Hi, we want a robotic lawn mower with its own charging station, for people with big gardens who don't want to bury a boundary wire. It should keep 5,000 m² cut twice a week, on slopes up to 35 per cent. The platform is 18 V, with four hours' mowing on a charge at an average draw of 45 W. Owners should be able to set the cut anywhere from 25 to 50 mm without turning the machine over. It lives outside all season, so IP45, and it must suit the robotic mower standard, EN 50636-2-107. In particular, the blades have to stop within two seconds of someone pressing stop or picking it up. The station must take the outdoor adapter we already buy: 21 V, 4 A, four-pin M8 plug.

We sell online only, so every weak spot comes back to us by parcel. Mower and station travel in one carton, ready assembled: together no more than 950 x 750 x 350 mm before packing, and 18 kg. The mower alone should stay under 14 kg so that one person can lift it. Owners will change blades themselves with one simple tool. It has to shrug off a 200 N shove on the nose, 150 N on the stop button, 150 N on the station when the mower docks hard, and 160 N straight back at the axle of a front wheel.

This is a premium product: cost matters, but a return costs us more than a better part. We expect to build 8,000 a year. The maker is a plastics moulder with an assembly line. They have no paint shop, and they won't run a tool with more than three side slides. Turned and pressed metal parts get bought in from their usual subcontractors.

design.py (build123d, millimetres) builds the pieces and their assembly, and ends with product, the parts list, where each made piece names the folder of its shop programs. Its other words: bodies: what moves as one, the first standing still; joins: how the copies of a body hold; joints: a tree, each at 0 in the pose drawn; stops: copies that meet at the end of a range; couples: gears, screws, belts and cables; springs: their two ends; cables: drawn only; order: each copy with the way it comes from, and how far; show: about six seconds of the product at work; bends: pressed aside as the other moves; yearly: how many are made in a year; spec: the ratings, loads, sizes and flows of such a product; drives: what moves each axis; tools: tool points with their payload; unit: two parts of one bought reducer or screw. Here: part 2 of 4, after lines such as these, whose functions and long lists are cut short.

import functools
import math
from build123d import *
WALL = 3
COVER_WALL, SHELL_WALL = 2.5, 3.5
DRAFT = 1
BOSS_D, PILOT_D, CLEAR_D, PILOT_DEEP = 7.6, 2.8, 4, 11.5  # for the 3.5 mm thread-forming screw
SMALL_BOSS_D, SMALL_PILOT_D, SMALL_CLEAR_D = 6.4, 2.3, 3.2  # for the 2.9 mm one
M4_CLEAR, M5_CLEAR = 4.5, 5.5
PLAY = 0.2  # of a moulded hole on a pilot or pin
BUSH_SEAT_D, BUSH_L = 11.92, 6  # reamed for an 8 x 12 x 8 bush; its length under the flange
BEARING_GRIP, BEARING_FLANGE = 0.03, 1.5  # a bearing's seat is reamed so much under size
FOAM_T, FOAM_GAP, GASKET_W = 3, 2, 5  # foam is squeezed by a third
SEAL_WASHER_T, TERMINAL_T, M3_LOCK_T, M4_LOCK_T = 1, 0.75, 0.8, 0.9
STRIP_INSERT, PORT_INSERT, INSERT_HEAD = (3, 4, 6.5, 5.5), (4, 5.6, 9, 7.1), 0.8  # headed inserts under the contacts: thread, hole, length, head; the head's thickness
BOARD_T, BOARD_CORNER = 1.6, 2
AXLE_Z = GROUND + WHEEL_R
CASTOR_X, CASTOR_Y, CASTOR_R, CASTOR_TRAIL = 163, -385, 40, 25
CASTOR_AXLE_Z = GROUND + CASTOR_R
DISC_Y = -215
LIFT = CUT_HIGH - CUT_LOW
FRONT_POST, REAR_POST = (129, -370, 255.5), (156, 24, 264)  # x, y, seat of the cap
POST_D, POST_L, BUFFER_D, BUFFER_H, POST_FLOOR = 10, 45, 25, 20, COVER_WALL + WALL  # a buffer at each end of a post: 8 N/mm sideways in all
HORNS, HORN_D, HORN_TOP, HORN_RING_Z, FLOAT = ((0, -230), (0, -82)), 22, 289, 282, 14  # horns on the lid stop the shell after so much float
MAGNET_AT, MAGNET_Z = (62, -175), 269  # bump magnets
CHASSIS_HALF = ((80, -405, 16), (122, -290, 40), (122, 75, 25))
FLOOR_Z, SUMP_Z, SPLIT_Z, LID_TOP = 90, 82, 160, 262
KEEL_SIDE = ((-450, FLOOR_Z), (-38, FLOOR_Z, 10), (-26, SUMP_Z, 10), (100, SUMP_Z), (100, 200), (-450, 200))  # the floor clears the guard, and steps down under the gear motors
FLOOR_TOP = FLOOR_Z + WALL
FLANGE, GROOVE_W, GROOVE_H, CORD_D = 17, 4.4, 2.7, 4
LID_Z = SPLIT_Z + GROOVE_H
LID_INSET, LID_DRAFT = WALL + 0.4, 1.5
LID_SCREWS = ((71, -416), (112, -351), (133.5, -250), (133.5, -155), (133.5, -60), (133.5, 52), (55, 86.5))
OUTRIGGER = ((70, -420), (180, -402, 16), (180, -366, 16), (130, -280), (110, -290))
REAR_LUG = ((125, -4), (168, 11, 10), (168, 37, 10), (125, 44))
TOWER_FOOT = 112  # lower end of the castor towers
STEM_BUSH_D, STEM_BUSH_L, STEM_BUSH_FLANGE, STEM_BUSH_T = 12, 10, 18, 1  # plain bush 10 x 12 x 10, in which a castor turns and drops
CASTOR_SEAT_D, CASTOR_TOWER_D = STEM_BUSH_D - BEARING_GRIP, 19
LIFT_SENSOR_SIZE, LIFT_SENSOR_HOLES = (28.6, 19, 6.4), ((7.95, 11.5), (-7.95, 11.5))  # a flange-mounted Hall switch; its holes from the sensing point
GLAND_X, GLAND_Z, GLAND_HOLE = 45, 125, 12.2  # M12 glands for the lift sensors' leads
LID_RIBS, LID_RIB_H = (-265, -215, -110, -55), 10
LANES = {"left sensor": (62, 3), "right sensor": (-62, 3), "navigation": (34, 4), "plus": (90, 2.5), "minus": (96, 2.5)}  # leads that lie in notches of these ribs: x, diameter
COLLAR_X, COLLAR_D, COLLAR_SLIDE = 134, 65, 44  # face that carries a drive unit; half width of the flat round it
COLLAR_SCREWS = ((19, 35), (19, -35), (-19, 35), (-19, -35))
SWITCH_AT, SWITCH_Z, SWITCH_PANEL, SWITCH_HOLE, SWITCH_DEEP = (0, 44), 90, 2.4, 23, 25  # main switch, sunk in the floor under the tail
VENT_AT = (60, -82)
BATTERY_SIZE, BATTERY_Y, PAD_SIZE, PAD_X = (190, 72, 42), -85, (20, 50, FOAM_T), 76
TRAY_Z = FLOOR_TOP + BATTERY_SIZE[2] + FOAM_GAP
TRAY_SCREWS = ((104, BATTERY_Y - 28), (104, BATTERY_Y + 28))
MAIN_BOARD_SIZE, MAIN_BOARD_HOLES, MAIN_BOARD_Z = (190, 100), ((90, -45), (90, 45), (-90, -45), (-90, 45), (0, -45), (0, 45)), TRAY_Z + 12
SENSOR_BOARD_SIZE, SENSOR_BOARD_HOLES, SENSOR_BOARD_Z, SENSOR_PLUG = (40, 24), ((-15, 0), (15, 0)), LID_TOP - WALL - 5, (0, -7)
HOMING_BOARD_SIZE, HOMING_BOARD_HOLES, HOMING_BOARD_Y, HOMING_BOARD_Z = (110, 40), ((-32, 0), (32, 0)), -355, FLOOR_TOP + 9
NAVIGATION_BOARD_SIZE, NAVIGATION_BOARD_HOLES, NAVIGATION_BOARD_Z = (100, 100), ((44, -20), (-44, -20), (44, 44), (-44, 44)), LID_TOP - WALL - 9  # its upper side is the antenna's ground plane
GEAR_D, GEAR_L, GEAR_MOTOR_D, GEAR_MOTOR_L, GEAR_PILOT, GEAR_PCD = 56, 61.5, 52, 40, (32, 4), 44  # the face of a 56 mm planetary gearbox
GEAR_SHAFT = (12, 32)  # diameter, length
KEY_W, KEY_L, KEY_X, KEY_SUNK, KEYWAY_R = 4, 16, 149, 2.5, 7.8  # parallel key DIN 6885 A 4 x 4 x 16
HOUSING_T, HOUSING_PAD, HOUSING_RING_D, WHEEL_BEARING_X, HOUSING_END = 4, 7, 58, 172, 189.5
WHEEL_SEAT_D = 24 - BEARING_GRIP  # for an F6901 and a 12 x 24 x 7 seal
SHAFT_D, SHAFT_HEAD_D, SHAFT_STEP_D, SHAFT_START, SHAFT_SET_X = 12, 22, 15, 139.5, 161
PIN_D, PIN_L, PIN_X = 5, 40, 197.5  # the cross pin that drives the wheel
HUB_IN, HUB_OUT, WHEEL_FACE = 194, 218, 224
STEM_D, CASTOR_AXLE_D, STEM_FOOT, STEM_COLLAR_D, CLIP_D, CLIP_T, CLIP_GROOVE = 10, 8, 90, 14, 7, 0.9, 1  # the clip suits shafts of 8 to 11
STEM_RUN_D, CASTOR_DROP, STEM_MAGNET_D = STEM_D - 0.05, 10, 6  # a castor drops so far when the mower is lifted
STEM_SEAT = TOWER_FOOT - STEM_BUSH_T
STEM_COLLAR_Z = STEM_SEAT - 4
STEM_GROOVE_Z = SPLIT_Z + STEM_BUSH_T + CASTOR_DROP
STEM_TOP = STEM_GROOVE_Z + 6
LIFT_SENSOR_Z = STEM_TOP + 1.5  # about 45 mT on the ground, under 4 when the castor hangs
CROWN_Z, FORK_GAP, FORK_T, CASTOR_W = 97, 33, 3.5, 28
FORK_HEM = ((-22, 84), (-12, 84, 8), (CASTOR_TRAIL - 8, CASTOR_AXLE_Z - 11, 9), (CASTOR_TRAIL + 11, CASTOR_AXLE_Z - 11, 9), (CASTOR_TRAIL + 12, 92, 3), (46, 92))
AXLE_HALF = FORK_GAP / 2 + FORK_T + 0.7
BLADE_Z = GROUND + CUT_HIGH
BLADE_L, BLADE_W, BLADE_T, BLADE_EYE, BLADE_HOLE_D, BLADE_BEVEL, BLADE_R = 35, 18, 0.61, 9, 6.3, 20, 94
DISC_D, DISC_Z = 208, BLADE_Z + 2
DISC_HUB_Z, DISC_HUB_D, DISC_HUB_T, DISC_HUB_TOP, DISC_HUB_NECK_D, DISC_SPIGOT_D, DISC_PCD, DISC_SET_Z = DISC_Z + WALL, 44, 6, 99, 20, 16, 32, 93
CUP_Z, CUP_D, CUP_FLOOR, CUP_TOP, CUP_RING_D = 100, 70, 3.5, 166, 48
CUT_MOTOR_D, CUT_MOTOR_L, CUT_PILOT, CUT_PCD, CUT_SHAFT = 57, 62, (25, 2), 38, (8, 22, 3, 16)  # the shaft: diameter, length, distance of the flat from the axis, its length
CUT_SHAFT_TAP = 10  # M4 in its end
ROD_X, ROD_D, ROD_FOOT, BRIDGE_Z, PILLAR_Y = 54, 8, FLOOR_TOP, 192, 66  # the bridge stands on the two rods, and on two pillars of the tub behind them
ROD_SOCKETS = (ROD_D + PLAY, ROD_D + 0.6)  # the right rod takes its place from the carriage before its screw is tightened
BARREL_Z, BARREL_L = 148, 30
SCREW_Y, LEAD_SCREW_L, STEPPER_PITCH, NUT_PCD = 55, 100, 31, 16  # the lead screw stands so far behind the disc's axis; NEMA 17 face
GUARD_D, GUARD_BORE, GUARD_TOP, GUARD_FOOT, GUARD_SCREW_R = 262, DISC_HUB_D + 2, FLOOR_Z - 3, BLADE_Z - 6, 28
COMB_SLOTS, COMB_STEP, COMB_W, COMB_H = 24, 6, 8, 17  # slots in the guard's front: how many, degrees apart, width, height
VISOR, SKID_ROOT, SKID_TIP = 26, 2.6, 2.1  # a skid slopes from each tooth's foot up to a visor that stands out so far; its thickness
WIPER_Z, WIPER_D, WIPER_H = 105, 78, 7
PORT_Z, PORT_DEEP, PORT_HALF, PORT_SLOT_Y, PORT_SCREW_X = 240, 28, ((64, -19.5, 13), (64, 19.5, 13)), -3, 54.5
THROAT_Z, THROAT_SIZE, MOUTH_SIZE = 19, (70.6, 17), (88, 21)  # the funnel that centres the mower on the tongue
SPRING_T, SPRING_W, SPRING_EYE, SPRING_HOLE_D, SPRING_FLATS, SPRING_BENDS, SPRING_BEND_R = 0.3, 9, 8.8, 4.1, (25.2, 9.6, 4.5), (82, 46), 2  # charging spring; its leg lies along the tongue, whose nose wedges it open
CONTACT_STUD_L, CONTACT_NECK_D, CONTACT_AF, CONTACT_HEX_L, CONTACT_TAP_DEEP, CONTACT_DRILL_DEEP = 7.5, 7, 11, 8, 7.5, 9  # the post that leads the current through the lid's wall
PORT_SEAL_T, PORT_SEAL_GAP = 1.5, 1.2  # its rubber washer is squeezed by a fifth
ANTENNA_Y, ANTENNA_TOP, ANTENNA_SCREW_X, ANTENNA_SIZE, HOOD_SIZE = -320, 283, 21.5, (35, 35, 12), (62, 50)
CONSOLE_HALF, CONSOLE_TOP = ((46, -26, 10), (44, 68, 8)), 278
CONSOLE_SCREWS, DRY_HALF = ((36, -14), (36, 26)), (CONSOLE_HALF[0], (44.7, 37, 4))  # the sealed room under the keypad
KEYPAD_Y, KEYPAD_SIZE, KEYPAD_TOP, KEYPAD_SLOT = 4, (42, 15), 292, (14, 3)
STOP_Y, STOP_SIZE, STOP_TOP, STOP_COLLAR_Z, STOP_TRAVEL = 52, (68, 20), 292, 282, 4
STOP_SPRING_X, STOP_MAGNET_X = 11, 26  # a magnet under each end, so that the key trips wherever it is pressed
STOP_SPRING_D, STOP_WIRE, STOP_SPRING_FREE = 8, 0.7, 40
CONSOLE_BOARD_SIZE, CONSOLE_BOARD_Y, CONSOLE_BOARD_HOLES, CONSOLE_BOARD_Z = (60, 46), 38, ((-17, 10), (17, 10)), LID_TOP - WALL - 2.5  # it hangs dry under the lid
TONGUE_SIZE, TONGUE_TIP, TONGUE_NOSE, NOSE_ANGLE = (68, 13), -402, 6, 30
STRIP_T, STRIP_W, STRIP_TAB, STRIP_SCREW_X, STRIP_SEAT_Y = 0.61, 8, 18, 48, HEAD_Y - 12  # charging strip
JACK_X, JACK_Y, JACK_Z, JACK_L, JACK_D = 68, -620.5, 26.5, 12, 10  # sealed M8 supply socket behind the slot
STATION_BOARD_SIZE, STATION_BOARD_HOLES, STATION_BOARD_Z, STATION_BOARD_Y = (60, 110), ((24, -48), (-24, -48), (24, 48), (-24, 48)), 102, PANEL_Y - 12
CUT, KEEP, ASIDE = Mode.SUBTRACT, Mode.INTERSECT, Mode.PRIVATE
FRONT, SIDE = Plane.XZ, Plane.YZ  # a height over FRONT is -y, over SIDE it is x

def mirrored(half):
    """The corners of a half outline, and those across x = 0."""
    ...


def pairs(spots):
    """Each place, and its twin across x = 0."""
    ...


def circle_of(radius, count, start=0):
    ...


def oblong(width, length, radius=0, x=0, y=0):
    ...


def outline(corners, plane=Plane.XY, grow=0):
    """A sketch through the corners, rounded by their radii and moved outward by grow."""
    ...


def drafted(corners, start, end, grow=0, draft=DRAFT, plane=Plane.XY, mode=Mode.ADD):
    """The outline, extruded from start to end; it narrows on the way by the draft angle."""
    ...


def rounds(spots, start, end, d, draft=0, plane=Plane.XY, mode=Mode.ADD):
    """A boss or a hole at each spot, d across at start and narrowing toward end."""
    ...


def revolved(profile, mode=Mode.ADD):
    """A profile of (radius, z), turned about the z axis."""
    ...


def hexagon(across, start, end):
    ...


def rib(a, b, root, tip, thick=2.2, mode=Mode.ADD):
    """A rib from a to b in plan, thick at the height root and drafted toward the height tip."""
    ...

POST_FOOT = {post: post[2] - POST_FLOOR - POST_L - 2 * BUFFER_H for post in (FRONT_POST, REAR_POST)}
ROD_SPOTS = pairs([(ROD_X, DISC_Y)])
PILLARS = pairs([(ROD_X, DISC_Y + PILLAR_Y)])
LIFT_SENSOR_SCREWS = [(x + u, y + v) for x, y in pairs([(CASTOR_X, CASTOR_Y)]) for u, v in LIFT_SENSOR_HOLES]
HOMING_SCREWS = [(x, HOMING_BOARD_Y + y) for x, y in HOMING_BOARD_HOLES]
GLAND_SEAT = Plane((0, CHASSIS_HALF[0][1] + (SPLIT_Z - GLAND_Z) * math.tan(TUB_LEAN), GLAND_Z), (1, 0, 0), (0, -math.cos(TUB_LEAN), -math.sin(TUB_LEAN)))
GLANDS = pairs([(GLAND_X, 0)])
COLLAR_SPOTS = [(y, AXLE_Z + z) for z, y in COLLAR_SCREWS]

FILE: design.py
def seats(spots, top, foot, d):
    """Reamed right through, with a lead-in at each end."""
    rounds(spots, top, foot, d, mode=CUT)
    for face, way in ((top, -1), (foot, 1)):
        rounds(spots, face, face + 0.6 * way, d + 1, 45, mode=CUT)


def hull(top, grow, inset, radius):
    """The tub's outside, or its room, from the height top down to the stepped floor."""
    with BuildPart(mode=ASIDE) as body:
        drafted(mirrored(CHASSIS_HALF), top, SUMP_Z - 1, grow)
        drafted(KEEL_SIDE, -150, 150, -inset, 0, SIDE, KEEP)
        floors = [face for face in body.faces() if face.normal_at().Z < -0.5]
        fillet(Shell(floors).edges().filter_by(lambda edge: sum(edge in face.edges() for face in floors) == 1), radius)
    return body.part


def make_chassis_tub():
    plan, castors, under = mirrored(CHASSIS_HALF), pairs([(CASTOR_X, CASTOR_Y)]), SPLIT_Z - WALL
    with BuildPart() as tub:
        add(hull(SPLIT_Z, 0, 0, 5))
        for corners, grow in ((plan, FLANGE), (OUTRIGGER, 0), (mirrored(OUTRIGGER)[5:], 0), (REAR_LUG, 0), (mirrored(REAR_LUG)[4:], 0)):
            drafted(corners, under, SPLIT_Z, grow, 0)
        drafted(plan, SPLIT_Z, LID_Z, GROOVE_W + 2, 0)
        add(drafted(plan, SPLIT_Z, LID_Z, GROOVE_W, 0, mode=ASIDE) - drafted(plan, SPLIT_Z, LID_Z, 0, 0, mode=ASIDE), mode=CUT)  # the seal's groove
        rounds(castors, under, TOWER_FOOT, CASTOR_TOWER_D, 0.6)
        for side in (1, -1):
            for x, y in ((82, -392), (112, -312)):
                rib((side * x, y), (side * CASTOR_X, CASTOR_Y), under, TOWER_FOOT + 8, 2.8)
            drafted([(side * 122, under), (side * 170, under + 0.7), (side * 170, under - 1), (side * 122, under - 1)], -COLLAR_SLIDE - 1, COLLAR_SLIDE + 1, draft=0, plane=FRONT, mode=CUT)  # draft for the collar's slide
            drafted(oblong(3.2, 10, 0, REAR_POST[1], under - 3), side * 121, side * (REAR_POST[0] - 5), draft=0.8, plane=SIDE)
            rounds([(0, AXLE_Z)], side * 119, side * COLLAR_X, COLLAR_D + 0.4, 0.8, SIDE)
            rounds(COLLAR_SPOTS, side * 119, side * COLLAR_X, BOSS_D + 0.4, 0.8, SIDE)
        with BuildPart(mode=CUT):
            add(hull(LID_Z + 1, 0.05 - WALL, WALL, 2))
            for x, y in PILLARS:  # two webs tie each pillar to the side wall
                for ahead in (0, 60):
                    rib((x, y), (math.copysign(130, x), y - ahead), FLOOR_TOP - 1, SPLIT_Z - 12, 2.8, CUT)
        rounds(PILLARS, BRIDGE_Z, FLOOR_TOP, 9, -2.5)
        rounds(PILLARS, BRIDGE_Z, BRIDGE_Z - PILOT_DEEP, PILOT_D, mode=CUT)
        rounds(PILLARS, FLOOR_Z, BRIDGE_Z - PILOT_DEEP - 2.5, 12.4, 2.5, mode=CUT)
        rounds(GLANDS, 1, -WALL - 0.5, GLAND_HOLE, plane=GLAND_SEAT, mode=CUT)
        for side in (1, -1):
            rounds([(0, AXLE_Z)], side * 116, side * COLLAR_X, GEAR_D + 0.4, -0.8, SIDE, CUT)
            rounds(COLLAR_SPOTS, side * COLLAR_X, side * (COLLAR_X - PILOT_DEEP), PILOT_D, plane=SIDE, mode=CUT)
        seats(castors, SPLIT_Z, TOWER_FOOT, CASTOR_SEAT_D)
        for spots, top, foot in ((LIFT_SENSOR_SCREWS, LIFT_SENSOR_Z, SPLIT_Z), (HOMING_SCREWS, HOMING_BOARD_Z, FLOOR_TOP)):
            rounds(spots, top, foot, SMALL_BOSS_D, -DRAFT)
            rounds(spots, top, top - 9, SMALL_PILOT_D, mode=CUT)
        rounds(pairs(LID_SCREWS), under, LID_Z, BOSS_D + 0.4)
        rounds(pairs(LID_SCREWS), under, LID_Z - 14, BOSS_D + 0.4, DRAFT)
        rounds(pairs(LID_SCREWS), LID_Z, LID_Z - PILOT_DEEP, PILOT_D, mode=CUT)
        for post, foot in POST_FOOT.items():  # bosses for the M6 inserts
            rounds(pairs([post]), SPLIT_Z, foot, 14.6, DRAFT)
            if foot - 14 < under:
                rounds(pairs([post]), under, foot - 14, 14.6, DRAFT)
            rounds(pairs([post]), foot, foot - 22, 7, mode=CUT)
        with BuildPart():  # fence round the battery
            drafted(oblong(*BATTERY_SIZE[:2], 4, 0, BATTERY_Y), FLOOR_TOP, FLOOR_TOP + 8, 2.6)
            drafted(oblong(*BATTERY_SIZE[:2], 4, 0, BATTERY_Y), FLOOR_TOP, FLOOR_TOP + 8, 0.3, -DRAFT, mode=CUT)
        for y in (-320, -280):
            rib((-70, y), (70, y), FLOOR_TOP, FLOOR_TOP + 7)
        rounds([SWITCH_AT], SUMP_Z + WALL, SWITCH_Z + SWITCH_PANEL, 42, DRAFT)
        rounds([SWITCH_AT], SUMP_Z, SWITCH_Z, 36, DRAFT, mode=CUT)
        rounds([SWITCH_AT], SWITCH_Z, SWITCH_Z + SWITCH_PANEL, SWITCH_HOLE, mode=CUT)
        rounds(pairs(TRAY_SCREWS), TRAY_Z, FLOOR_TOP, BOSS_D + 0.4, -DRAFT)
        rounds(pairs(TRAY_SCREWS), TRAY_Z, TRAY_Z - PILOT_DEEP, PILOT_D, mode=CUT)
        rounds(pairs(TRAY_SCREWS), FLOOR_Z, TRAY_Z - PILOT_DEEP - 2.5, 4.6, DRAFT, mode=CUT)
        sleeve, top = WIPER_D / 2, WIPER_Z + WIPER_H
        rounds([(0, DISC_Y)], FLOOR_Z, FLOOR_TOP, WIPER_D + 3, mode=CUT)
        with Locations((0, DISC_Y)):  # sleeve round the motor cup; the wiper snaps under its bead
            add(revolved([(sleeve + 0.3, FLOOR_Z), (sleeve + 3.3, FLOOR_Z), (sleeve + 2.9, top + 1.4), (sleeve + 0.3, top + 1.4), (sleeve - 0.5, top + 0.4), (sleeve - 0.3, top), (sleeve - 0.3, WIPER_Z),
                          (CUP_D / 2 + 1.8, WIPER_Z), (CUP_D / 2 + 1.8, WIPER_Z - 2.5), (sleeve, WIPER_Z - 2.5)], ASIDE))
        rounds(ROD_SPOTS, BARREL_Z - 2 - LIFT, FLOOR_TOP, 14.5, -DRAFT)
        for (x, y), socket in zip(ROD_SPOTS, ROD_SOCKETS):
            rib((x, y - 24), (x, y + 24), FLOOR_TOP, FLOOR_TOP + 9)
            drafted(oblong(socket, ROD_D + PLAY, ROD_D / 2, x, y), ROD_FOOT, BARREL_Z - LIFT, draft=-0.6, mode=CUT)
    return tub.part


def make_lid_seal():
    path = outline(mirrored(CHASSIS_HALF), Plane.XY.offset(SPLIT_Z + CORD_D / 2), GROOVE_W / 2).outer_wire()
    with BuildPart() as seal:
        with BuildSketch(Plane(path @ 0, z_dir=path % 0)):
            Circle(CORD_D / 2)
        sweep(path=path)
    return seal.part


LID_LEAN = math.radians(LID_DRAFT)
PORT_SEAT = Plane((0, CHASSIS_HALF[0][1] + LID_INSET + (PORT_Z - LID_Z) * math.tan(LID_LEAN), PORT_Z), (1, 0, 0), (0, -math.cos(LID_LEAN), math.sin(LID_LEAN)))
PORT_SCREWS = pairs([(PORT_SCREW_X, PORT_SLOT_Y)])
SENSOR_SCREWS = [(x + u, y + v) for x, y in pairs([MAGNET_AT]) for u, v in SENSOR_BOARD_HOLES]
CONSOLE_BOARD_SCREWS = [(x, CONSOLE_BOARD_Y - y) for x, y in CONSOLE_BOARD_HOLES]
ANTENNA_SCREWS = pairs([(ANTENNA_SCREW_X, ANTENNA_Y)])
NAVIGATION_SCREWS = [(x, ANTENNA_Y - y) for x, y in NAVIGATION_BOARD_HOLES]
STOP_SPRINGS, STOP_MAGNETS = pairs([(STOP_SPRING_X, STOP_Y)]), pairs([(STOP_MAGNET_X, STOP_Y)])
STOP_FLANGE_Z = CONSOLE_TOP - COVER_WALL - 2
ANTENNA_LEAD_HOLE, FOAM_TOP = (0, ANTENNA_Y), LID_TOP + FOAM_GAP


def make_chassis_lid():
    plan, ceiling = mirrored(CHASSIS_HALF), LID_TOP - WALL
    with BuildPart() as lid:
        drafted(plan, LID_Z, LID_TOP, -LID_INSET, LID_DRAFT)
        fillet(lid.edges().group_by(Axis.Z)[-1], 6)
        drafted(plan, LID_Z, LID_Z + WALL, FLANGE, 0)
        drafted(plan, LID_Z, LID_Z - 5, -LID_INSET, 6)  # the lip that finds the tub
        with BuildPart(mode=CUT) as room:
            drafted(plan, LID_Z - 6, ceiling, 6 * math.tan(LID_LEAN) - LID_INSET - WALL, LID_DRAFT)
            fillet(room.edges().group_by(Axis.Z)[-1], 3)
            for y in LID_RIBS:
                drafted(oblong(260, 2.2, 0, 0, y), ceiling + 1, ceiling - LID_RIB_H, draft=0.6, mode=CUT)
                for x, d in LANES.values():
                    drafted(oblong(d, 4, 0, x, y), ceiling - WALL, ceiling - LID_RIB_H - 1, draft=-0.6)
        rounds(pairs(LID_SCREWS), LID_Z, LID_Z + WALL, CLEAR_D, mode=CUT)
        rounds(HORNS, HORN_TOP, LID_TOP, HORN_D, -4)
        rounds(HORNS, HORN_TOP - WALL, ceiling, HORN_D - 2 * WALL + 0.4, -4, mode=CUT)
        rounds(pairs(CONSOLE_SCREWS), ceiling, LID_TOP, CLEAR_D, mode=CUT)
        rounds(ANTENNA_SCREWS, ceiling, LID_TOP, SMALL_CLEAR_D, mode=CUT)
        rounds([ANTENNA_LEAD_HOLE, VENT_AT], ceiling, LID_TOP, 8, mode=CUT)
        drafted(oblong(*KEYPAD_SLOT, 0, 0, KEYPAD_Y), ceiling, LID_TOP, draft=0, mode=CUT)
        rounds(PORT_SCREWS, 0, -WALL - 0.5, CONTACT_NECK_D + PLAY, plane=PORT_SEAT, mode=CUT)
        for spots, seat in ((SENSOR_SCREWS, SENSOR_BOARD_Z), (CONSOLE_BOARD_SCREWS, CONSOLE_BOARD_Z), (NAVIGATION_SCREWS, NAVIGATION_BOARD_Z)):
            rounds(spots, seat, ceiling, SMALL_BOSS_D, -DRAFT)
            if seat + 11 > LID_TOP:  # the blind hole runs on in a pip
                rounds(spots, LID_TOP, seat + 11, SMALL_BOSS_D + 0.2, DRAFT)
            rounds(spots, seat, seat + 9, SMALL_PILOT_D, mode=CUT)
        rounds(STOP_SPRINGS, LID_TOP, STOP_FLANGE_Z - STOP_TRAVEL, STOP_SPRING_D + 5.2, DRAFT)  # cups that seat the stop key's springs and end its travel
        rounds(STOP_SPRINGS, LID_TOP, STOP_FLANGE_Z, STOP_SPRING_D + 0.6, -DRAFT, mode=CUT)
        for x, y in STOP_SPRINGS:  # drains
            drafted(oblong(2, 8, 0, x, y + 4), LID_TOP, STOP_FLANGE_Z, draft=-DRAFT, mode=CUT)
    return lid.part


def make_battery_tray():
    """Holds the battery down on two foam pads, and lifts out with the main board on it."""
    holes = [(x, BATTERY_Y + y) for x, y in MAIN_BOARD_HOLES]
    plan = oblong(2 * TRAY_SCREWS[0][0] + 16, MAIN_BOARD_SIZE[1] + 4, 6, 0, BATTERY_Y)
    with BuildPart() as tray:
        drafted(plan, TRAY_Z, TRAY_Z + 8)
        drafted(plan, TRAY_Z + WALL, TRAY_Z + 8, -2.4, -DRAFT, mode=CUT)
        for x in (-40, 40):
            rib((x, BATTERY_Y - 51), (x, BATTERY_Y + 51), TRAY_Z + WALL, TRAY_Z + 7)
        rounds(holes, MAIN_BOARD_Z, TRAY_Z + WALL, SMALL_BOSS_D, -DRAFT)
        rounds(holes, MAIN_BOARD_Z, TRAY_Z + WALL, SMALL_PILOT_D, mode=CUT)
        rounds(pairs(TRAY_SCREWS), TRAY_Z, TRAY_Z + WALL, CLEAR_D, mode=CUT)
        drafted(oblong(12, 24, 4, BATTERY_SIZE[0] / 2 + 7, BATTERY_Y), TRAY_Z, TRAY_Z + WALL, draft=0, mode=CUT)  # way for the battery's lead
    return tray.part


# ---- drive unit
GEAR_SCREWS = circle_of(GEAR_PCD / 2, 4, 45)


def ring_groove(bore, face, way):
    """For a face O-ring of 2 mm cord, which is squeezed by a quarter."""
    revolved([(bore / 2 - 0.2, face), (bore / 2 + 2.5, face), (bore / 2 + 2.5, face + 1.5 * way), (bore / 2 - 0.2, face + 1.5 * way)], CUT)


def make_drive_housing():
    face, pad, pilot, seat, shoulder = COLLAR_X + HOUSING_T, COLLAR_X + HOUSING_PAD, (GEAR_PILOT[0] + PLAY) / 2, WHEEL_SEAT_D / 2, WHEEL_BEARING_X + BEARING_FLANGE
    with BuildPart() as housing:
        drafted([(-24, -41, 7), (24, -41, 7), (36, 0, 36), (24, 41, 7), (-24, 41, 7), (-36, 0, 36)], COLLAR_X, face)
        for turn in (0, 90):
            drafted(oblong(62, 2.6), face, face + 26, draft=0.6, plane=Plane.XY.rotated((0, 0, turn)))
        revolved([(31.5, face), (45, face), (45, face + 30), (16.5, face + 30), (16.5, face + 26)], CUT)
        revolved([(0, face), (19.3, face), (19.2, pad), (17.3, pad), (16.9, shoulder + 1, 2), (15.3, shoulder + 4, 2), (15.1, HOUSING_END, 1), (0, HOUSING_END)])
        rounds(GEAR_SCREWS, face, pad, 10.6, DRAFT)
        revolved([(0, COLLAR_X), (pilot + 0.5, COLLAR_X), (pilot, COLLAR_X + 0.5), (pilot, COLLAR_X + GEAR_PILOT[1] + 0.3), (14.2, COLLAR_X + GEAR_PILOT[1] + 0.3), (13.7, shoulder), (0, shoulder)], CUT)
        seats([(0, 0)], HOUSING_END, shoulder, 2 * seat)
        ring_groove(HOUSING_RING_D, COLLAR_X, 1)
        rounds(GEAR_SCREWS, COLLAR_X, pad, M5_CLEAR, mode=CUT)
        rounds(COLLAR_SCREWS, COLLAR_X, face, CLEAR_D, mode=CUT)
    return housing.part


SHAFT_END, SHAFT_TAP_DEEP, SHAFT_DRILL_DEEP = HUB_OUT, 11, 13  # the wheel's washer seats on the shaft, not on the plastic
SHAFT_BORE_D, SHAFT_BORE_DEEP, SHAFT_LEAD_IN = GEAR_SHAFT[0] + 0.02, COLLAR_X + GEAR_SHAFT[1] + 1 - SHAFT_START, 0.3
SHAFT_PROFILE = [(SHAFT_D / 2 - 1, SHAFT_END), (SHAFT_D / 2, SHAFT_END - 2), (SHAFT_D / 2, WHEEL_BEARING_X), (SHAFT_STEP_D / 2, WHEEL_BEARING_X), (SHAFT_STEP_D / 2, WHEEL_BEARING_X - 1.5),
                 (SHAFT_HEAD_D / 2, WHEEL_BEARING_X - 3), (SHAFT_HEAD_D / 2, SHAFT_START)]


def drilled(d, face, deep):
    """A blind hole on the axis with the drill's point; deep is negative if it goes down."""
    tip = math.copysign(d / 2 / math.tan(math.radians(59)), deep)
    revolved([(0, face), (d / 2, face), (d / 2, face + deep), (0, face + deep + tip)], CUT)


def make_wheel_shaft():
    with BuildPart() as shaft:
        revolved([(0, SHAFT_END), *SHAFT_PROFILE, (SHAFT_BORE_D / 2 + SHAFT_LEAD_IN, SHAFT_START), (0, SHAFT_START + SHAFT_BORE_D / 2 + SHAFT_LEAD_IN)])
        drilled(SHAFT_BORE_D, SHAFT_START, SHAFT_BORE_DEEP)
        drilled(5, SHAFT_END, -SHAFT_DRILL_DEEP)
        rounds([(0, 0)], SHAFT_END, SHAFT_END - SHAFT_TAP_DEEP, 6, mode=CUT)
        rounds([(0, PIN_X)], -SHAFT_D, SHAFT_D, PIN_D, plane=FRONT, mode=CUT)
        drafted(oblong(KEYWAY_R, KEY_W, 0, KEYWAY_R / 2), SHAFT_START, SHAFT_SET_X, draft=0, mode=CUT)  # the keyway runs out in the set screw's hole
        rounds([(0, SHAFT_SET_X)], 0, SHAFT_HEAD_D, 5, plane=SIDE, mode=CUT)
    return shaft.part


# ---- castors, about their stems
STEM_SOCKET_D, STEM_MAGNET_Z = STEM_MAGNET_D + PLAY, STEM_TOP - 3


def fork_hood(grow=0, mode=Mode.ADD):
    return drafted(oblong(FORK_GAP + 2 * FORK_T, 60, 6, 0, 12), CASTOR_AXLE_Z - 14, CROWN_Z + grow, grow + 0.15, 0.6, mode=mode)


def make_castor_fork():
    """Moulded over the knurled foot of its stem."""
    with BuildPart() as fork:
        fork_hood()
        fillet(fork.edges().group_by(Axis.Z)[-1], 4)
        fork_hood(-FORK_T, CUT)
        drafted([(-22, CROWN_Z + 1), *FORK_HEM, (46, CROWN_Z + 1)], -30, 30, draft=0, plane=SIDE, mode=KEEP)
        rounds([(0, 0)], CROWN_Z - 1, STEM_COLLAR_Z, 17.4, DRAFT)
        rounds([(0, 0)], CROWN_Z - 1, STEM_FOOT - 2.5, 15.4, DRAFT)
        add(make_castor_stem(), mode=CUT)
        rounds([(CASTOR_TRAIL, CASTOR_AXLE_Z)], -30, 30, CASTOR_AXLE_D + PLAY, plane=SIDE, mode=CUT)
    return fork.part


def make_castor_stem():
    """The lift sensor's magnet is potted in its upper end."""
    r, run, socket = STEM_D / 2, STEM_RUN_D / 2, STEM_SOCKET_D / 2
    with BuildPart() as stem:
        revolved([(0, STEM_FOOT), (r - 0.5, STEM_FOOT), (r, STEM_FOOT + 1), (r, STEM_COLLAR_Z), (STEM_COLLAR_D / 2, STEM_COLLAR_Z), (STEM_COLLAR_D / 2, STEM_SEAT), (run, STEM_SEAT), (run, STEM_GROOVE_Z), (CLIP_D / 2, STEM_GROOVE_Z),
                  (CLIP_D / 2, STEM_GROOVE_Z + CLIP_GROOVE), (run, STEM_GROOVE_Z + CLIP_GROOVE), (run, STEM_TOP - 0.3), (run - 0.3, STEM_TOP), (socket, STEM_TOP), (socket, STEM_MAGNET_Z), (0, STEM_MAGNET_Z)])
    return stem.part


AXLE_PIN_D, AXLE_HEAD_D, AXLE_HEAD_H, AXLE_END = CASTOR_AXLE_D - 0.06, 12, 3, AXLE_HALF + 3.4


def make_castor_axle():
    r, foot, past = AXLE_PIN_D / 2, -AXLE_HALF - AXLE_HEAD_H, AXLE_HALF + CLIP_GROOVE
    with BuildPart() as axle:
        revolved([(0, foot), (AXLE_HEAD_D / 2, foot, 0.5), (AXLE_HEAD_D / 2, -AXLE_HALF), (r, -AXLE_HALF), (r, AXLE_HALF), (CLIP_D / 2, AXLE_HALF), (CLIP_D / 2, past), (r, past),
                  (r, AXLE_END - 0.5), (r - 0.5, AXLE_END), (0, AXLE_END)])
    return axle.part


def make_castor_wheel():
    w = CASTOR_W / 2
    half = [(0, w), (8.6, w), (8.8, 1.4, 0.8), (CASTOR_R - 3.3, 1.4, 0.8), (CASTOR_R - 3.1, w), (CASTOR_R - 0.6, w, 0.6), (CASTOR_R, 3, 30)]
    with BuildPart() as wheel:
        revolved(half + [(r, -z, *rest) for r, z, *rest in reversed(half)])
        seats([(0, 0)], w, -w, BUSH_SEAT_D)
    return wheel.part


# ---- cutting unit, about the disc's axis
BRIDGE_HALF = ((22, 13, 6), (32, -11, 6), (ROD_X + 11, -11, 9), (ROD_X + 11, SCREW_Y + 25, 9))
CARRIAGE_HALF = ((24, -42, 30), (ROD_X + 11, -8, 10), (ROD_X + 11, 8, 10), (13, SCREW_Y + 14, 10))
NUT_SCREWS = pairs([(NUT_PCD / 2, SCREW_Y)])
GUARD_SCREWS = circle_of(GUARD_SCREW_R, 4, 45)
STEPPER_SCREWS = [(x, y) for x, y, _ in oblong(STEPPER_PITCH, STEPPER_PITCH, 0, 0, SCREW_Y)]


def make_motor_cup():
    rods, under, top = pairs([(ROD_X, 0)]), CUP_TOP - WALL, BARREL_Z + BARREL_L
    with BuildPart() as cup:
        rounds([(0, 0)], CUP_Z, under, CUP_D, -0.6)
        fillet(cup.edges().group_by(Axis.Z)[0], 2.5)
        drafted(mirrored(CARRIAGE_HALF), under, CUP_TOP, draft=0)
        rounds(rods, under, BARREL_Z, 18.6, DRAFT)
        rounds(rods, CUP_TOP, top, 18.6, DRAFT)
        for side in (1, -1):
            rib((side * (CUP_D / 2 - 1), 0), (side * ROD_X, 0), under, BARREL_Z + 7)
            rib((side * 26, 26), (side * 14, SCREW_Y + 4), CUP_TOP, CUP_TOP + 8)
        rounds(GUARD_SCREWS, GUARD_TOP, CUP_Z, BOSS_D, -0.6)
        rounds(GUARD_SCREWS, GUARD_TOP, GUARD_TOP + PILOT_DEEP, PILOT_D + 0.1, 0.6, mode=CUT)
        rounds([(0, 0)], CUP_Z + CUP_FLOOR, top, CUP_D - 2 * WALL, -0.6, mode=CUT)
        rounds([(0, 0)], CUP_Z, CUP_Z + CUP_FLOOR, CUT_PILOT[0] + PLAY, mode=CUT)
        ring_groove(CUP_RING_D, CUP_Z + CUP_FLOOR, -1)
        rounds(circle_of(CUT_PCD / 2, 4, 45), CUP_Z, CUP_Z + CUP_FLOOR, M4_CLEAR, mode=CUT)
        seats(rods, top, BARREL_Z, BUSH_SEAT_D)
        rounds([(0, SCREW_Y)], under, CUP_TOP, 10.4, mode=CUT)
        rounds(NUT_SCREWS, under, CUP_TOP, 3.4, mode=CUT)
    return cup.part

def make_height_bridge():
    rods, top = pairs([(ROD_X, 0)]), BRIDGE_Z + WALL
    with BuildPart() as bridge:
        drafted(mirrored(BRIDGE_HALF), BRIDGE_Z - 9, top)
        drafted(mirrored(BRIDGE_HALF), BRIDGE_Z - 9, BRIDGE_Z, -2.4, mode=CUT)
        rounds(rods, BARREL_Z + BARREL_L + 2, BRIDGE_Z, 14.2, -DRAFT)
        for side in (1, -1):
            rib((side * ROD_X, 0), (side * 22, 26), BRIDGE_Z, BRIDGE_Z - 8)
        rib((-ROD_X - 10, 26), (ROD_X + 10, 26), BRIDGE_Z, BRIDGE_Z - 8)
        for rod, socket in zip(rods, ROD_SOCKETS):
            rounds([rod], BRIDGE_Z, BARREL_Z, socket, -0.6, mode=CUT)
        rounds(rods, BRIDGE_Z, top, M4_CLEAR, mode=CUT)
        rounds(pairs([(ROD_X, PILLAR_Y)]), BRIDGE_Z, top, M4_CLEAR, mode=CUT)
        rounds([(0, SCREW_Y)], BRIDGE_Z, top, 22 + PLAY, mode=CUT)
        rounds(STEPPER_SCREWS, BRIDGE_Z, top, 3.4, mode=CUT)
    return bridge.part


ROD_TAP_DEEP, ROD_DRILL_DEEP = 10, 12


def make_guide_rod():
    with BuildPart() as rod:
        rounds([(0, 0)], ROD_FOOT, BRIDGE_Z, ROD_D)
        chamfer(rod.edges().filter_by(GeomType.CIRCLE), 0.5)
        drilled(3.3, BRIDGE_Z, -ROD_DRILL_DEEP)
        rounds([(0, 0)], BRIDGE_Z, BRIDGE_Z - ROD_TAP_DEEP, 4, mode=CUT)
    return rod.part


DISC_SCREWS = circle_of(DISC_PCD / 2, 3, 60)
DISC_HUB_FOOT, DISC_HUB_SEAT = DISC_HUB_Z - 2.5, CUP_Z + CUP_FLOOR - CUT_SHAFT[1]
DISC_HUB_BORE_D, DISC_HUB_DRILL_D, DISC_HUB_UNREAMED = CUT_SHAFT[0] + 0.02, 7.8, 0.5


def make_disc_hub():
    """A screw from below draws the floor of its bore against the shaft's end; the set screw on the flat takes the torque."""
    bore, drill, shoulder, reamed = DISC_HUB_BORE_D / 2, DISC_HUB_DRILL_D / 2, DISC_HUB_Z + DISC_HUB_T, DISC_HUB_SEAT + DISC_HUB_UNREAMED
    with BuildPart() as hub:
        revolved([(M4_CLEAR / 2, DISC_HUB_FOOT), (DISC_SPIGOT_D / 2 - 0.5, DISC_HUB_FOOT), (DISC_SPIGOT_D / 2, DISC_HUB_FOOT + 0.5), (DISC_SPIGOT_D / 2, DISC_HUB_Z), (DISC_HUB_D / 2, DISC_HUB_Z), (DISC_HUB_D / 2, shoulder),
                  (DISC_HUB_NECK_D / 2, shoulder), (DISC_HUB_NECK_D / 2, DISC_HUB_TOP - 0.5), (DISC_HUB_NECK_D / 2 - 0.5, DISC_HUB_TOP), (bore + 0.5, DISC_HUB_TOP), (bore, DISC_HUB_TOP - 0.5),
                  (bore, reamed), (drill, reamed), (drill, DISC_HUB_SEAT), (M4_CLEAR / 2, DISC_HUB_SEAT)])
        rounds(DISC_SCREWS, DISC_HUB_Z, shoulder, 4, mode=CUT)
        rounds([(0, DISC_SET_Z)], 0, DISC_HUB_NECK_D, 5, plane=SIDE, mode=CUT)
    return hub.part


BLADE_SPOTS = circle_of(BLADE_R, 3)


def make_cutting_disc():
    """It has no rim, and its ribs are open at both ends, so that it flings water and clippings off."""
    r, bore, top = DISC_D / 2, (DISC_SPIGOT_D + PLAY) / 2, DISC_Z + 8
    with BuildPart() as disc:
        revolved([(bore, DISC_Z), (r - 0.2, DISC_Z, 2), (r, DISC_HUB_Z), (bore, DISC_HUB_Z)])
        for a, b in zip(circle_of(DISC_HUB_D / 2 + 1, 6), circle_of(BLADE_R, 6)):
            rib(a, b, DISC_HUB_Z, DISC_HUB_Z + 3)
        rounds(BLADE_SPOTS, DISC_Z, top, 11.4, DRAFT)
        rounds(BLADE_SPOTS, DISC_Z, BLADE_Z + 1, 11.4)
        rounds(BLADE_SPOTS, BLADE_Z, top, 5, mode=CUT)
        rounds(DISC_SCREWS, DISC_Z, DISC_HUB_Z, M4_CLEAR, mode=CUT)
    return disc.part


def make_disc_guard():
    """It hangs under the motor cup, so that its skirt reaches below the blades at every cutting height; a comb in front lets the grass in, and its skids ride up over roots."""
    r, under, teeth, arc = GUARD_D / 2, GUARD_TOP - WALL, COMB_SLOTS + 1, COMB_SLOTS * COMB_STEP
    with BuildPart() as guard:
        revolved([(GUARD_BORE / 2, GUARD_TOP), (r, GUARD_TOP), (r - 0.4, GUARD_FOOT), (r - 3.2, GUARD_FOOT), (r - 3.6, under - 1), (r - 4.6, under), (GUARD_BORE / 2, under)])
        slot = drafted(oblong(12, COMB_W, 0, r), GUARD_FOOT, GUARD_FOOT + COMB_H, mode=ASIDE)
        with PolarLocations(0, COMB_SLOTS, 270 - (COMB_SLOTS - 1) * COMB_STEP / 2, arc):
            add(slot, mode=CUT)
        revolve(outline([(r - 1, under), (r + VISOR - 0.1, under), (r + VISOR, GUARD_TOP), (r - 1, GUARD_TOP)], Plane.XZ.rotated((0, 0, 270 - arc / 2 - 1))), Axis.Z, arc + 2)
        skid = loft([outline(oblong(out + 2, thick, 0, r - 1 + out / 2), Plane.XY.offset(z)) for z, out, thick in ((under, VISOR - 1, SKID_ROOT), (GUARD_FOOT, 0.5, SKID_TIP))], ruled=True, mode=ASIDE)
        with PolarLocations(0, teeth, 270 - arc / 2, teeth * COMB_STEP):
            add(skid)
        rounds(GUARD_SCREWS, under, GUARD_TOP, CLEAR_D, mode=CUT)
    return guard.part


BLADE_LAND = 0.05


def make_blade():
    """Both long edges are ground, so that it cuts either way round."""
    back = BLADE_W / 2 - (BLADE_T - BLADE_LAND) / math.tan(math.radians(BLADE_BEVEL))
    with BuildPart() as blade:
        drafted(mirrored([(BLADE_W / 2, 0), (BLADE_W / 2, BLADE_LAND), (back, BLADE_T)]), -BLADE_EYE, BLADE_L - BLADE_EYE, draft=0, plane=SIDE)
        rounds([(0, 0)], 0, BLADE_T, BLADE_HOLE_D, mode=CUT)
    return blade.part


# ---- port, antenna and console
def funnel(grow, mode):
    sections = ((THROAT_Z, THROAT_SIZE, 3), (THROAT_Z + 1, THROAT_SIZE, 3), (PORT_DEEP, MOUTH_SIZE, 5))
    return loft([outline(oblong(*size, corner, 0, PORT_SLOT_Y), Plane.XY.offset(z), grow) for z, size, corner in sections], ruled=True, mode=mode)


def make_charging_port():
    with BuildPart() as port:
        drafted(mirrored(PORT_HALF), 0, PORT_DEEP)
        drafted(mirrored(PORT_HALF), 0, PORT_DEEP - COVER_WALL, -COVER_WALL, mode=CUT)
        funnel(2.4, Mode.ADD)
        funnel(0, CUT)
        add(bezel_ring(PORT_DEEP - 1, 0.1, ASIDE), mode=CUT)
        rounds(PORT_SCREWS, SPRING_T + INSERT_HEAD, PORT_DEEP - COVER_WALL, 10.2, -0.6)
        rounds(PORT_SCREWS, SPRING_T + INSERT_HEAD, SPRING_T + 10, PORT_INSERT[1], 0.6, mode=CUT)
        rounds(PORT_SCREWS, SPRING_T + 10, PORT_DEEP - COVER_WALL - 1, 4.6, 0.6, mode=CUT)
        drafted(oblong(2 * PORT_HALF[0][0] + 2, SPRING_W + 0.4, 0, 0, PORT_SLOT_Y), 0, SPRING_T, draft=0, mode=CUT)  # notches that keep the springs from turning
    return port.part


CONTACT_SEAT = -WALL - PORT_SEAL_GAP
CONTACT_END = CONTACT_SEAT - CONTACT_HEX_L
CONTACT_BLANK_D, CONTACT_RUN_OUT = 3.55, 0.7  # the M4 stud before it is rolled; its thread ends so far from the shoulder


def make_contact_post():
    """Its shoulder clamps the charging spring on the insert's head, and its inner end takes the lead's terminal: no plastic lies in either joint"""
    with BuildPart() as post:
        hexagon(CONTACT_AF, CONTACT_END, CONTACT_SEAT)
        revolved([(0, CONTACT_SEAT), (CONTACT_NECK_D / 2, CONTACT_SEAT), (CONTACT_NECK_D / 2, 0), (CONTACT_BLANK_D / 2, 0), (CONTACT_BLANK_D / 2, CONTACT_RUN_OUT), (2, CONTACT_RUN_OUT),
                  (2, CONTACT_STUD_L - 0.5), (1.5, CONTACT_STUD_L), (0, CONTACT_STUD_L)])
        drilled(3.3, CONTACT_END, CONTACT_DRILL_DEEP)
        rounds([(0, 0)], CONTACT_END, CONTACT_END + CONTACT_TAP_DEEP, 4, mode=CUT)
    return post.part


def bezel_ring(foot, play=0, mode=Mode.ADD):
    return add(drafted(mirrored(PORT_HALF), foot, foot + 2.8, play * 10 - 0.5, 0, mode=ASIDE) - drafted(mirrored(PORT_HALF), foot, foot + 2.8, -4.4 - play, 0, mode=ASIDE), mode=mode)


def make_port_bezel():
    with BuildPart() as bezel:
        bezel_ring(PORT_DEEP - 1)
        fillet(bezel.edges().group_by(Axis.Z)[-1], 1)
    return bezel.part


def bent_strip(flats, bends, radius, thick, width):
    """A strip along x from the origin, lying on z = 0, that bends up (or down) by each angle between its flats."""
    reach = [0, *((radius + thick / 2) * math.tan(math.radians(abs(a) / 2)) for a in bends), 0]
    point, heading, under, over = Vector(0, thick / 2), 0, [(0, 0)], [(0, thick)]
    for k, (flat, angle) in enumerate(zip(flats, [*bends, 0])):
        point += Vector(flat + reach[k] + reach[k + 1], 0).rotate(Axis.Z, heading)
        across = Vector(0, thick / 2 / math.cos(math.radians(angle / 2))).rotate(Axis.Z, heading + angle / 2)
        for face, side in ((under, -1), (over, 1)):
            corner = point + across * side
            face.append((corner.X, corner.Y, angle and radius + thick * (side * angle < 0)))
        heading += angle
    return drafted(under + over[::-1], -width / 2, width / 2, draft=0, plane=FRONT)


STRIP_EYE, STRIP_BENDS = STRIP_SCREW_X - TONGUE_SIZE[0] / 2, (90, -NOSE_ANGLE)  # its end follows the tongue's nose, so that it can't catch
STRIP_FLATS = (STRIP_TAB - 2 * STRIP_T, TONGUE_TIP - TONGUE_NOSE - STRIP_SEAT_Y - STRIP_T, 4)


def make_charging_spring():
    with BuildPart() as spring:
        bent_strip(SPRING_FLATS, SPRING_BENDS, SPRING_BEND_R, SPRING_T, SPRING_W)
        rounds([(SPRING_EYE, 0)], 0, SPRING_T, SPRING_HOLE_D, mode=CUT)
    return spring.part


def make_charging_strip():
    with BuildPart() as strip:
        bent_strip(STRIP_FLATS, STRIP_BENDS, STRIP_T, STRIP_T, STRIP_W)
        rounds([(STRIP_TAB - STRIP_EYE, 0)], 0, STRIP_T, SMALL_CLEAR_D, mode=CUT)
    return strip.part


HOOD_PLAN, DRY_PLAN = oblong(*HOOD_SIZE, 12, 0, ANTENNA_Y), mirrored(DRY_HALF)
GASKET_EDGES = ((GASKET_W - COVER_WALL) / 2, -(GASKET_W + COVER_WALL) / 2)  # outside and inside a rim's outline


def gasket(plan):
    with BuildPart() as frame:
        for grow, mode in zip(GASKET_EDGES, (Mode.ADD, CUT)):
            drafted(plan, 0, FOAM_T, grow, 0, mode=mode)
    return frame.part


def make_hood_gasket():
    return gasket(HOOD_PLAN)


def make_console_gasket():
    return gasket(DRY_PLAN)


def make_antenna_hood():
    """Its bosses stand on the lid, and its rim on the gasket."""
    block, deck = oblong(48, 44, 7, 0, ANTENNA_Y), LID_TOP + 6
    with BuildPart() as hood:
        drafted(block, deck - 1, ANTENNA_TOP, draft=10)
        fillet(hood.edges().group_by(Axis.Z)[-1], 2)
        drafted(HOOD_PLAN, FOAM_TOP, deck, draft=3)
        with BuildPart(mode=CUT):
            drafted(HOOD_PLAN, FOAM_TOP, deck - COVER_WALL, -COVER_WALL, 3)
            drafted(block, deck - COVER_WALL - 1, ANTENNA_TOP - COVER_WALL, -2.1, 10)
            rounds(ANTENNA_SCREWS, LID_TOP, ANTENNA_TOP, SMALL_BOSS_D, -0.6, mode=CUT)
        rounds(ANTENNA_SCREWS, LID_TOP, deck, SMALL_BOSS_D, -0.6)
        rounds(ANTENNA_SCREWS, LID_TOP, LID_TOP + 8, SMALL_PILOT_D + 0.1, 0.6, mode=CUT)
    return hood.part


def make_console():
    """The keypad's room stands on the gasket, and its recess drains to the front; the stop key's room is open below."""
    plan, bezel, key = mirrored(CONSOLE_HALF), oblong(60, 38, 9, 0, KEYPAD_Y), oblong(*STOP_SIZE, 3, 0, STOP_Y)
    pad = oblong(KEYPAD_SIZE[0], KEYPAD_SIZE[1] + 20, 3, 0, KEYPAD_Y - 10)
    with BuildPart() as console:
        drafted(plan, FOAM_TOP, CONSOLE_TOP, draft=2)
        fillet(console.edges().group_by(Axis.Z)[-1], 3)
        drafted(bezel, CONSOLE_TOP - 1, KEYPAD_TOP, draft=12)
        fillet(console.edges().group_by(Axis.Z)[-1], 2.5)
        drafted(pad, KEYPAD_TOP - 4, KEYPAD_TOP, 0.3, -12, mode=CUT)
        drafted(key, CONSOLE_TOP - 1, STOP_COLLAR_Z, 2.4, 2)  # the collar that guides the key
        with BuildPart(mode=CUT):
            drafted(plan, FOAM_TOP, CONSOLE_TOP - COVER_WALL, -COVER_WALL, 2)
            drafted(oblong(100, 2.2, 0, 0, DRY_HALF[1][1] - COVER_WALL / 2), CONSOLE_TOP, FOAM_TOP, draft=0.6, mode=CUT)
            drafted(bezel, CONSOLE_TOP - COVER_WALL - 1, KEYPAD_TOP - COVER_WALL, -2, 12)
            drafted(pad, KEYPAD_TOP - 4 - COVER_WALL, KEYPAD_TOP, 2.4, -3, mode=CUT)
        drafted(oblong(*KEYPAD_SLOT, 0, 0, KEYPAD_Y), KEYPAD_TOP - 7, KEYPAD_TOP - 4, draft=0, mode=CUT)  # for the keypad's tail; the keypad's adhesive seals it
        drafted(key, CONSOLE_TOP - COVER_WALL, STOP_COLLAR_Z, 0.25, mode=CUT)
        rounds(pairs(CONSOLE_SCREWS), LID_TOP, CONSOLE_TOP - COVER_WALL, BOSS_D, -DRAFT)
        rounds(pairs(CONSOLE_SCREWS), LID_TOP, CONSOLE_TOP - COVER_WALL, PILOT_D + 0.1, 0.6, mode=CUT)
    return console.part


STOP_CEILING, STOP_MAGNET_Z = STOP_TOP - 2, LID_TOP + STOP_TRAVEL + 1  # north pole down: 13 mT at the sensor when up, 31 when pressed


def make_stop_key():
    plan = oblong(*STOP_SIZE, 3, 0, STOP_Y)
    with BuildPart() as key:
        drafted(plan, STOP_FLANGE_Z, STOP_TOP)
        fillet(key.edges().group_by(Axis.Z)[-1], 2)
        drafted(plan, STOP_FLANGE_Z, STOP_FLANGE_Z + 2, 2, 0)
        drafted(plan, STOP_FLANGE_Z, STOP_CEILING, -2, mode=CUT)
        rounds(STOP_SPRINGS, STOP_FLANGE_Z, STOP_CEILING, STOP_SPRING_D + 4.8, -DRAFT)
        rounds(STOP_SPRINGS, STOP_FLANGE_Z, STOP_CEILING, STOP_SPRING_D + 1.2, DRAFT, mode=CUT)
        rounds(STOP_MAGNETS, STOP_MAGNET_Z, STOP_CEILING, 12.8, -0.6)
        rounds(STOP_MAGNETS, STOP_MAGNET_Z, STOP_MAGNET_Z + 3, 10.3, DRAFT, mode=CUT)
        rounds(STOP_MAGNETS, STOP_MAGNET_Z, STOP_CEILING, 9.3, DRAFT, mode=CUT)
    return key.part


def make_stop_spring():
    with BuildPart() as spring:
        rounds([(0, 0)], 0, STOP_CEILING - LID_TOP, STOP_SPRING_D)
        rounds([(0, 0)], 0, STOP_CEILING - LID_TOP, STOP_SPRING_D - 2 * STOP_WIRE, mode=CUT)
    return spring.part


# ---- circuit boards
def bare_board(size, holes):
    with BuildPart() as board:
        drafted(oblong(*size, BOARD_CORNER), 0, BOARD_T, draft=0)
        rounds(holes, 0, BOARD_T, SMALL_CLEAR_D, mode=CUT)
    return board.part


def make_main_board():
    return bare_board(MAIN_BOARD_SIZE, MAIN_BOARD_HOLES)


def make_sensor_board():
    return bare_board(SENSOR_BOARD_SIZE, SENSOR_BOARD_HOLES)


def make_console_board():
    return bare_board(CONSOLE_BOARD_SIZE, CONSOLE_BOARD_HOLES)


def make_homing_board():
    return bare_board(HOMING_BOARD_SIZE, HOMING_BOARD_HOLES)


def make_navigation_board():
    """The antenna's lead comes down through the hole in its middle."""
    return bare_board(NAVIGATION_BOARD_SIZE, (*NAVIGATION_BOARD_HOLES, (0, 0)))


def make_station_board():
    return bare_board(STATION_BOARD_SIZE, STATION_BOARD_HOLES)


# ---- bought parts, modelled simply
def make_tapping_screw(d, length):
    head, high = 1.9 * d, 0.83 * d
    with BuildPart() as screw:
        revolved([(0, -length), (0.1 * d, -length), (d / 2, 0.8 * d - length), (d / 2, 0), (head / 2, 0), (head / 2, 0.55 * high), (0.34 * head, high), (0, high)])
        for turn in (0, 90):
            drafted(oblong(d, 0.22 * d), high, 0.35 * high, draft=0, plane=Plane.XY.rotated((0, 0, turn)), mode=CUT)
    return screw.part


def hex_socket(across, start, deep):
    with BuildSketch(Plane.XY.offset(start), mode=ASIDE) as socket:
        RegularPolygon(across / 2, 6, major_radius=False)
    return extrude(socket.sketch, -deep, mode=CUT)


def make_socket_screw(d, length, head, key):
    """head: the profile from the shank outward and up, as (radius, z)."""
    with BuildPart() as screw:
        revolved([(0, -length), (0.4 * d, -length), (d / 2, 0.1 * d - length), *head, (0, head[-1][1])])
        hex_socket(key, head[-1][1], 0.38 * d)
    return screw.part


def make_button_screw(d, length):
    r = {4: 3.8, 6: 5.25}[d]
    return make_socket_screw(d, length, [(d / 2, 0), (r, 0), (r, 0.09 * d), (0.75 * r, 0.4 * d, d), (0.42 * d, 0.55 * d)], {4: 2.5, 6: 4}[d])


def make_cap_screw(d, length):
    r = {3: 2.75, 5: 4.25}[d]
    return make_socket_screw(d, length, [(d / 2, 0), (r, 0), (r, d)], {3: 2.5, 5: 4}[d])


def make_post_screw():
    return make_socket_screw(6, 16, [(3, -3.72), (6.72, 0)], 4)


def make_set_screw():
    return make_socket_screw(5, 6, [(2.5, 0)], 2.5)


def make_blade_screw():
    return make_socket_screw(4, 7, [(2, 0), (3, 0), (3, 1), (5.5, 1), (5.5, 2), (3, 3.2)], 2.5)


def make_ring(bore, outside, start, end):
    with BuildPart() as ring:
        rounds([(0, 0)], start, end, outside)
        rounds([(0, 0)], start, end, bore, mode=CUT)
    return ring.part


def make_bearing_rings(bore, outside, width, flange):
    """The outer ring's flange lies on z = 0."""
    race = bore + 0.32 * (outside - bore)
    with BuildPart() as outer:
        add([make_ring(race + 0.4, outside, 0, width), make_ring(race + 0.4, flange, 0, BEARING_FLANGE)])
    return make_ring(bore, race, 0, width), outer.part


def make_spring_pin():
    with BuildPart() as pin:
        add(make_ring(PIN_D - 2, PIN_D, -PIN_L / 2, PIN_L / 2))
        drafted(oblong(PIN_D, 0.6, 0, PIN_D / 2), -PIN_L, PIN_L, draft=0, mode=CUT)
    return pin.part


def make_ring_terminal(hole, eye, neck):
    with BuildPart() as terminal:
        rounds([(0, 0)], 0, TERMINAL_T, eye)
        drafted(oblong(neck + 1, 2, 0, (neck + 1) / 2), 0, TERMINAL_T, draft=0)
        drafted(oblong(4.6, 3.6, 1.2, 0, 1.8), neck, neck + 10, draft=0, plane=SIDE)
        rounds([(0, 0)], 0, TERMINAL_T, hole, mode=CUT)
    return terminal.part


def make_switch_body():
    r = SWITCH_HOLE / 2 - 0.15
    with BuildPart() as body:
        revolved([(0, -17), (r, -17), (r, 0), (13, 0), (13, 2.2, 1), (9.8, 2.2), (9.8, -6), (0, -6)])
        for side in (1, -1):
            drafted([(side * x, z) for x, z in ((r - 1, -SWITCH_PANEL), (r + 0.8, -SWITCH_PANEL), (r - 0.2, -16), (r - 1, -16))], -2.5, 2.5, draft=0, plane=FRONT)  # sprung wings
            drafted(oblong(6.3, 0.8, 0, 0, side * 3.5), -17, -SWITCH_DEEP, draft=0)
    return body.part


def make_switch_rocker():
    with BuildPart() as rocker:
        Sphere(9.6)
        drafted([(-10, -3), (10, -3), (10, 5.5), (0, 2), (-10, 2)], -10, 10, draft=0, plane=SIDE, mode=KEEP)
    return rocker.part


def make_e_clip():
    with BuildPart() as clip:
        add(make_ring(CLIP_D, 14, 0, CLIP_T))
        drafted([(0, -2.92), (8, -2.92), (8, 2.92), (0, 2.92)], 0, CLIP_T, draft=0, mode=CUT)
    return clip.part


def make_bush():
    with BuildPart() as bush:
        revolved([(4.02, -BUSH_L), (5.7, -BUSH_L), (6, 0.5 - BUSH_L), (6, 0), (8, 0), (8, 2), (4.02, 2)])
    return bush.part


def make_stem_bush():
    r, out, foot = STEM_D / 2, STEM_BUSH_D / 2, STEM_BUSH_T - STEM_BUSH_L
    with BuildPart() as bush:
        revolved([(r, foot), (out - 0.45, foot), (out, foot + 0.8), (out, 0), (STEM_BUSH_FLANGE / 2, 0), (STEM_BUSH_FLANGE / 2, STEM_BUSH_T), (r + 0.3, STEM_BUSH_T), (r, STEM_BUSH_T - 0.3)])
    return bush.part


def make_headed_insert(thread, hole, length, head):
    with BuildPart() as insert:
        rounds([(0, 0)], -INSERT_HEAD, -length, hole, 0.6)
        rounds([(0, 0)], -INSERT_HEAD, -length, thread, mode=CUT)
        add(make_ring(thread + PLAY, head, -INSERT_HEAD, 0))
    return insert.part


def make_lift_sensor():
    """It senses over the origin."""
    length, width, height = LIFT_SENSOR_SIZE
    with BuildPart() as sensor:
        drafted(oblong(length, width, 1, 0, (width - height) / 2), 0, height / 2, draft=0)
        drafted(oblong(length, height, 1), 0, height, draft=0)
        rounds(LIFT_SENSOR_HOLES, 0, height, SMALL_CLEAR_D, mode=CUT)
    return sensor.part


def make_gland():
    with BuildPart() as gland:
        revolved([(0, -8), (6, -8), (6, 5.5), (7.4, 5.5), (7.4, 17, 4), (5, 22), (0, 22)])
        hexagon(15, 0, 3.5)
        hexagon(15, 5.5, 14)
        rounds([(0, 0)], -8, 22, 3.2, mode=CUT)
    return gland.part


def make_nut(thread, across, height):
    with BuildPart() as nut:
        hexagon(across, 0, height)
        rounds([(0, 0)], 0, height, thread, mode=CUT)
    return nut.part


def make_lip_seal(bore, outside, width):
    """Its lip is drawn as it stands when free."""
    r, h = bore / 2, (outside - bore) / 2
    with BuildPart() as seal:
        revolved([(r + a * h, b * width) for a, b in ((0.3, 0), (1, 0), (1, 1), (0.72, 1), (0.72, 0.3), (0.45, 0.3), (0.4, 0.95), (0.25, 0.95), (-0.05, 0.85), (-0.05, 0.6), (0.28, 0.28))])
    return seal.part


def make_o_ring(bore):
    with BuildPart() as ring:
        Torus(bore / 2 + 1, 1)
    return ring.part


def make_magnet(d):
    with BuildPart() as magnet:
        rounds([(0, 0)], 0, 3, d)
    return magnet.part


def make_buffer(tapped_top):
    with BuildPart() as buffer:
        rounds([(0, 0)], 0, BUFFER_H, BUFFER_D)
        rounds([(0, 0)], -18, 0, 6)
        if tapped_top:
            rounds([(0, 0)], BUFFER_H, BUFFER_H - 6, 6, mode=CUT)
        else:
            rounds([(0, 0)], BUFFER_H, BUFFER_H + 18, 6)
    return buffer.part


def make_post():
    with BuildPart() as post:
        with BuildSketch():
            RegularPolygon(POST_D / 2, 6, major_radius=False)
        extrude(amount=POST_L)
        rounds([(0, 0)], 0, POST_L, 6, mode=CUT)
    return post.part


def make_motor_case(steps, pilot, shaft, pcd, thread):
    """Its face lies on z = 0; steps are (diameter, length) behind it."""
    with BuildPart() as case:
        back = 0
        for d, length in steps:
            rounds([(0, 0)], back, back - length, d)
            back -= length
        chamfer(case.edges().group_by(Axis.Z)[0], 2)
        rounds([(0, 0)], 0, pilot[1], pilot[0])
        drafted(oblong(8, 16, 1, -12), back, back - 5, draft=0)  # socket of the lead
        rounds([(0, 0)], pilot[1], -10, shaft[0] + 0.1, mode=CUT)
        rounds(circle_of(pcd / 2, 4, 45), 0, -2 * thread, thread, mode=CUT)
    return case.part


def make_cutting_motor_shaft():
    d, length, flat, flat_length = CUT_SHAFT
    with BuildPart() as shaft:
        rounds([(0, 0)], -9.9, length, d)
        chamfer(shaft.edges().group_by(Axis.Z)[-1], 0.8)
        drafted(oblong(4, d, 0, flat + 2), length - flat_length, length, draft=0, mode=CUT)
        rounds([(0, 0)], length, length - CUT_SHAFT_TAP, 4, mode=CUT)
    return shaft.part


def key_shape(mode=Mode.ADD):
    """The key as it lies in the gear motor's shaft."""
    with BuildSketch(SIDE.offset(GEAR_SHAFT[0] / 2 - KEY_SUNK), mode=ASIDE) as plan:
        with Locations((0, KEY_X - COLLAR_X)):
            SlotOverall(KEY_L, KEY_W, rotation=90)
    return extrude(plan.sketch, KEY_W, mode=mode)


def make_parallel_key():
    with BuildPart() as key:
        key_shape()
    return key.part


def make_gear_motor_shaft():
    with BuildPart() as shaft:
        rounds([(0, 0)], -9.9, GEAR_SHAFT[1], GEAR_SHAFT[0])
        chamfer(shaft.edges().group_by(Axis.Z)[-1], 0.5)
        key_shape(CUT)
    return shaft.part


def make_stepper_case():
    with BuildPart() as case:
        drafted(oblong(42.3, 42.3), 0, 34, draft=0)
        chamfer(case.edges().filter_by(Axis.Z), 4.5)
        rounds([(0, 0)], 0, -2, 22)
        drafted(oblong(16, 6, 0, 0, 24), 24, 33, draft=0)  # socket of the lead
        rounds([(0, 0)], -2, 10, 8.1, mode=CUT)
        rounds(oblong(STEPPER_PITCH, STEPPER_PITCH), 0, 4.5, 3, mode=CUT)
    return case.part


def make_lead_screw():
    with BuildPart() as screw:
        rounds([(0, 0)], 9.9, -LEAD_SCREW_L, 8)
    return screw.part


def make_lead_nut():
    with BuildPart() as nut:
        revolved([(4.05, -10), (5.1, -10), (5.1, 0), (11, 0), (11, 3.5), (5.1, 3.5), (5.1, 5), (4.05, 5)])
        rounds(circle_of(NUT_PCD / 2, 4), 0, 3.5, 3, mode=CUT)
    return nut.part


def make_jack():
    with BuildPart() as jack:
        revolved([(0, -JACK_L), (JACK_D / 2, -JACK_L), (JACK_D / 2, 0), (6.5, 0), (6.5, 2.6), (6.1, 3), (4, 3), (4, -4), (0, -4)])
        rounds(circle_of(1.75, 4, 45), -4, 2, 1)
    return jack.part


def make_block(size, radius):
    with BuildPart() as block:
        drafted(oblong(*size[:2], radius), 0, size[2], draft=0)
    return block.part


def make_vent():
    with BuildPart() as vent:
        rounds([(0, 0)], 0, 0.3, 19)
    return vent.part
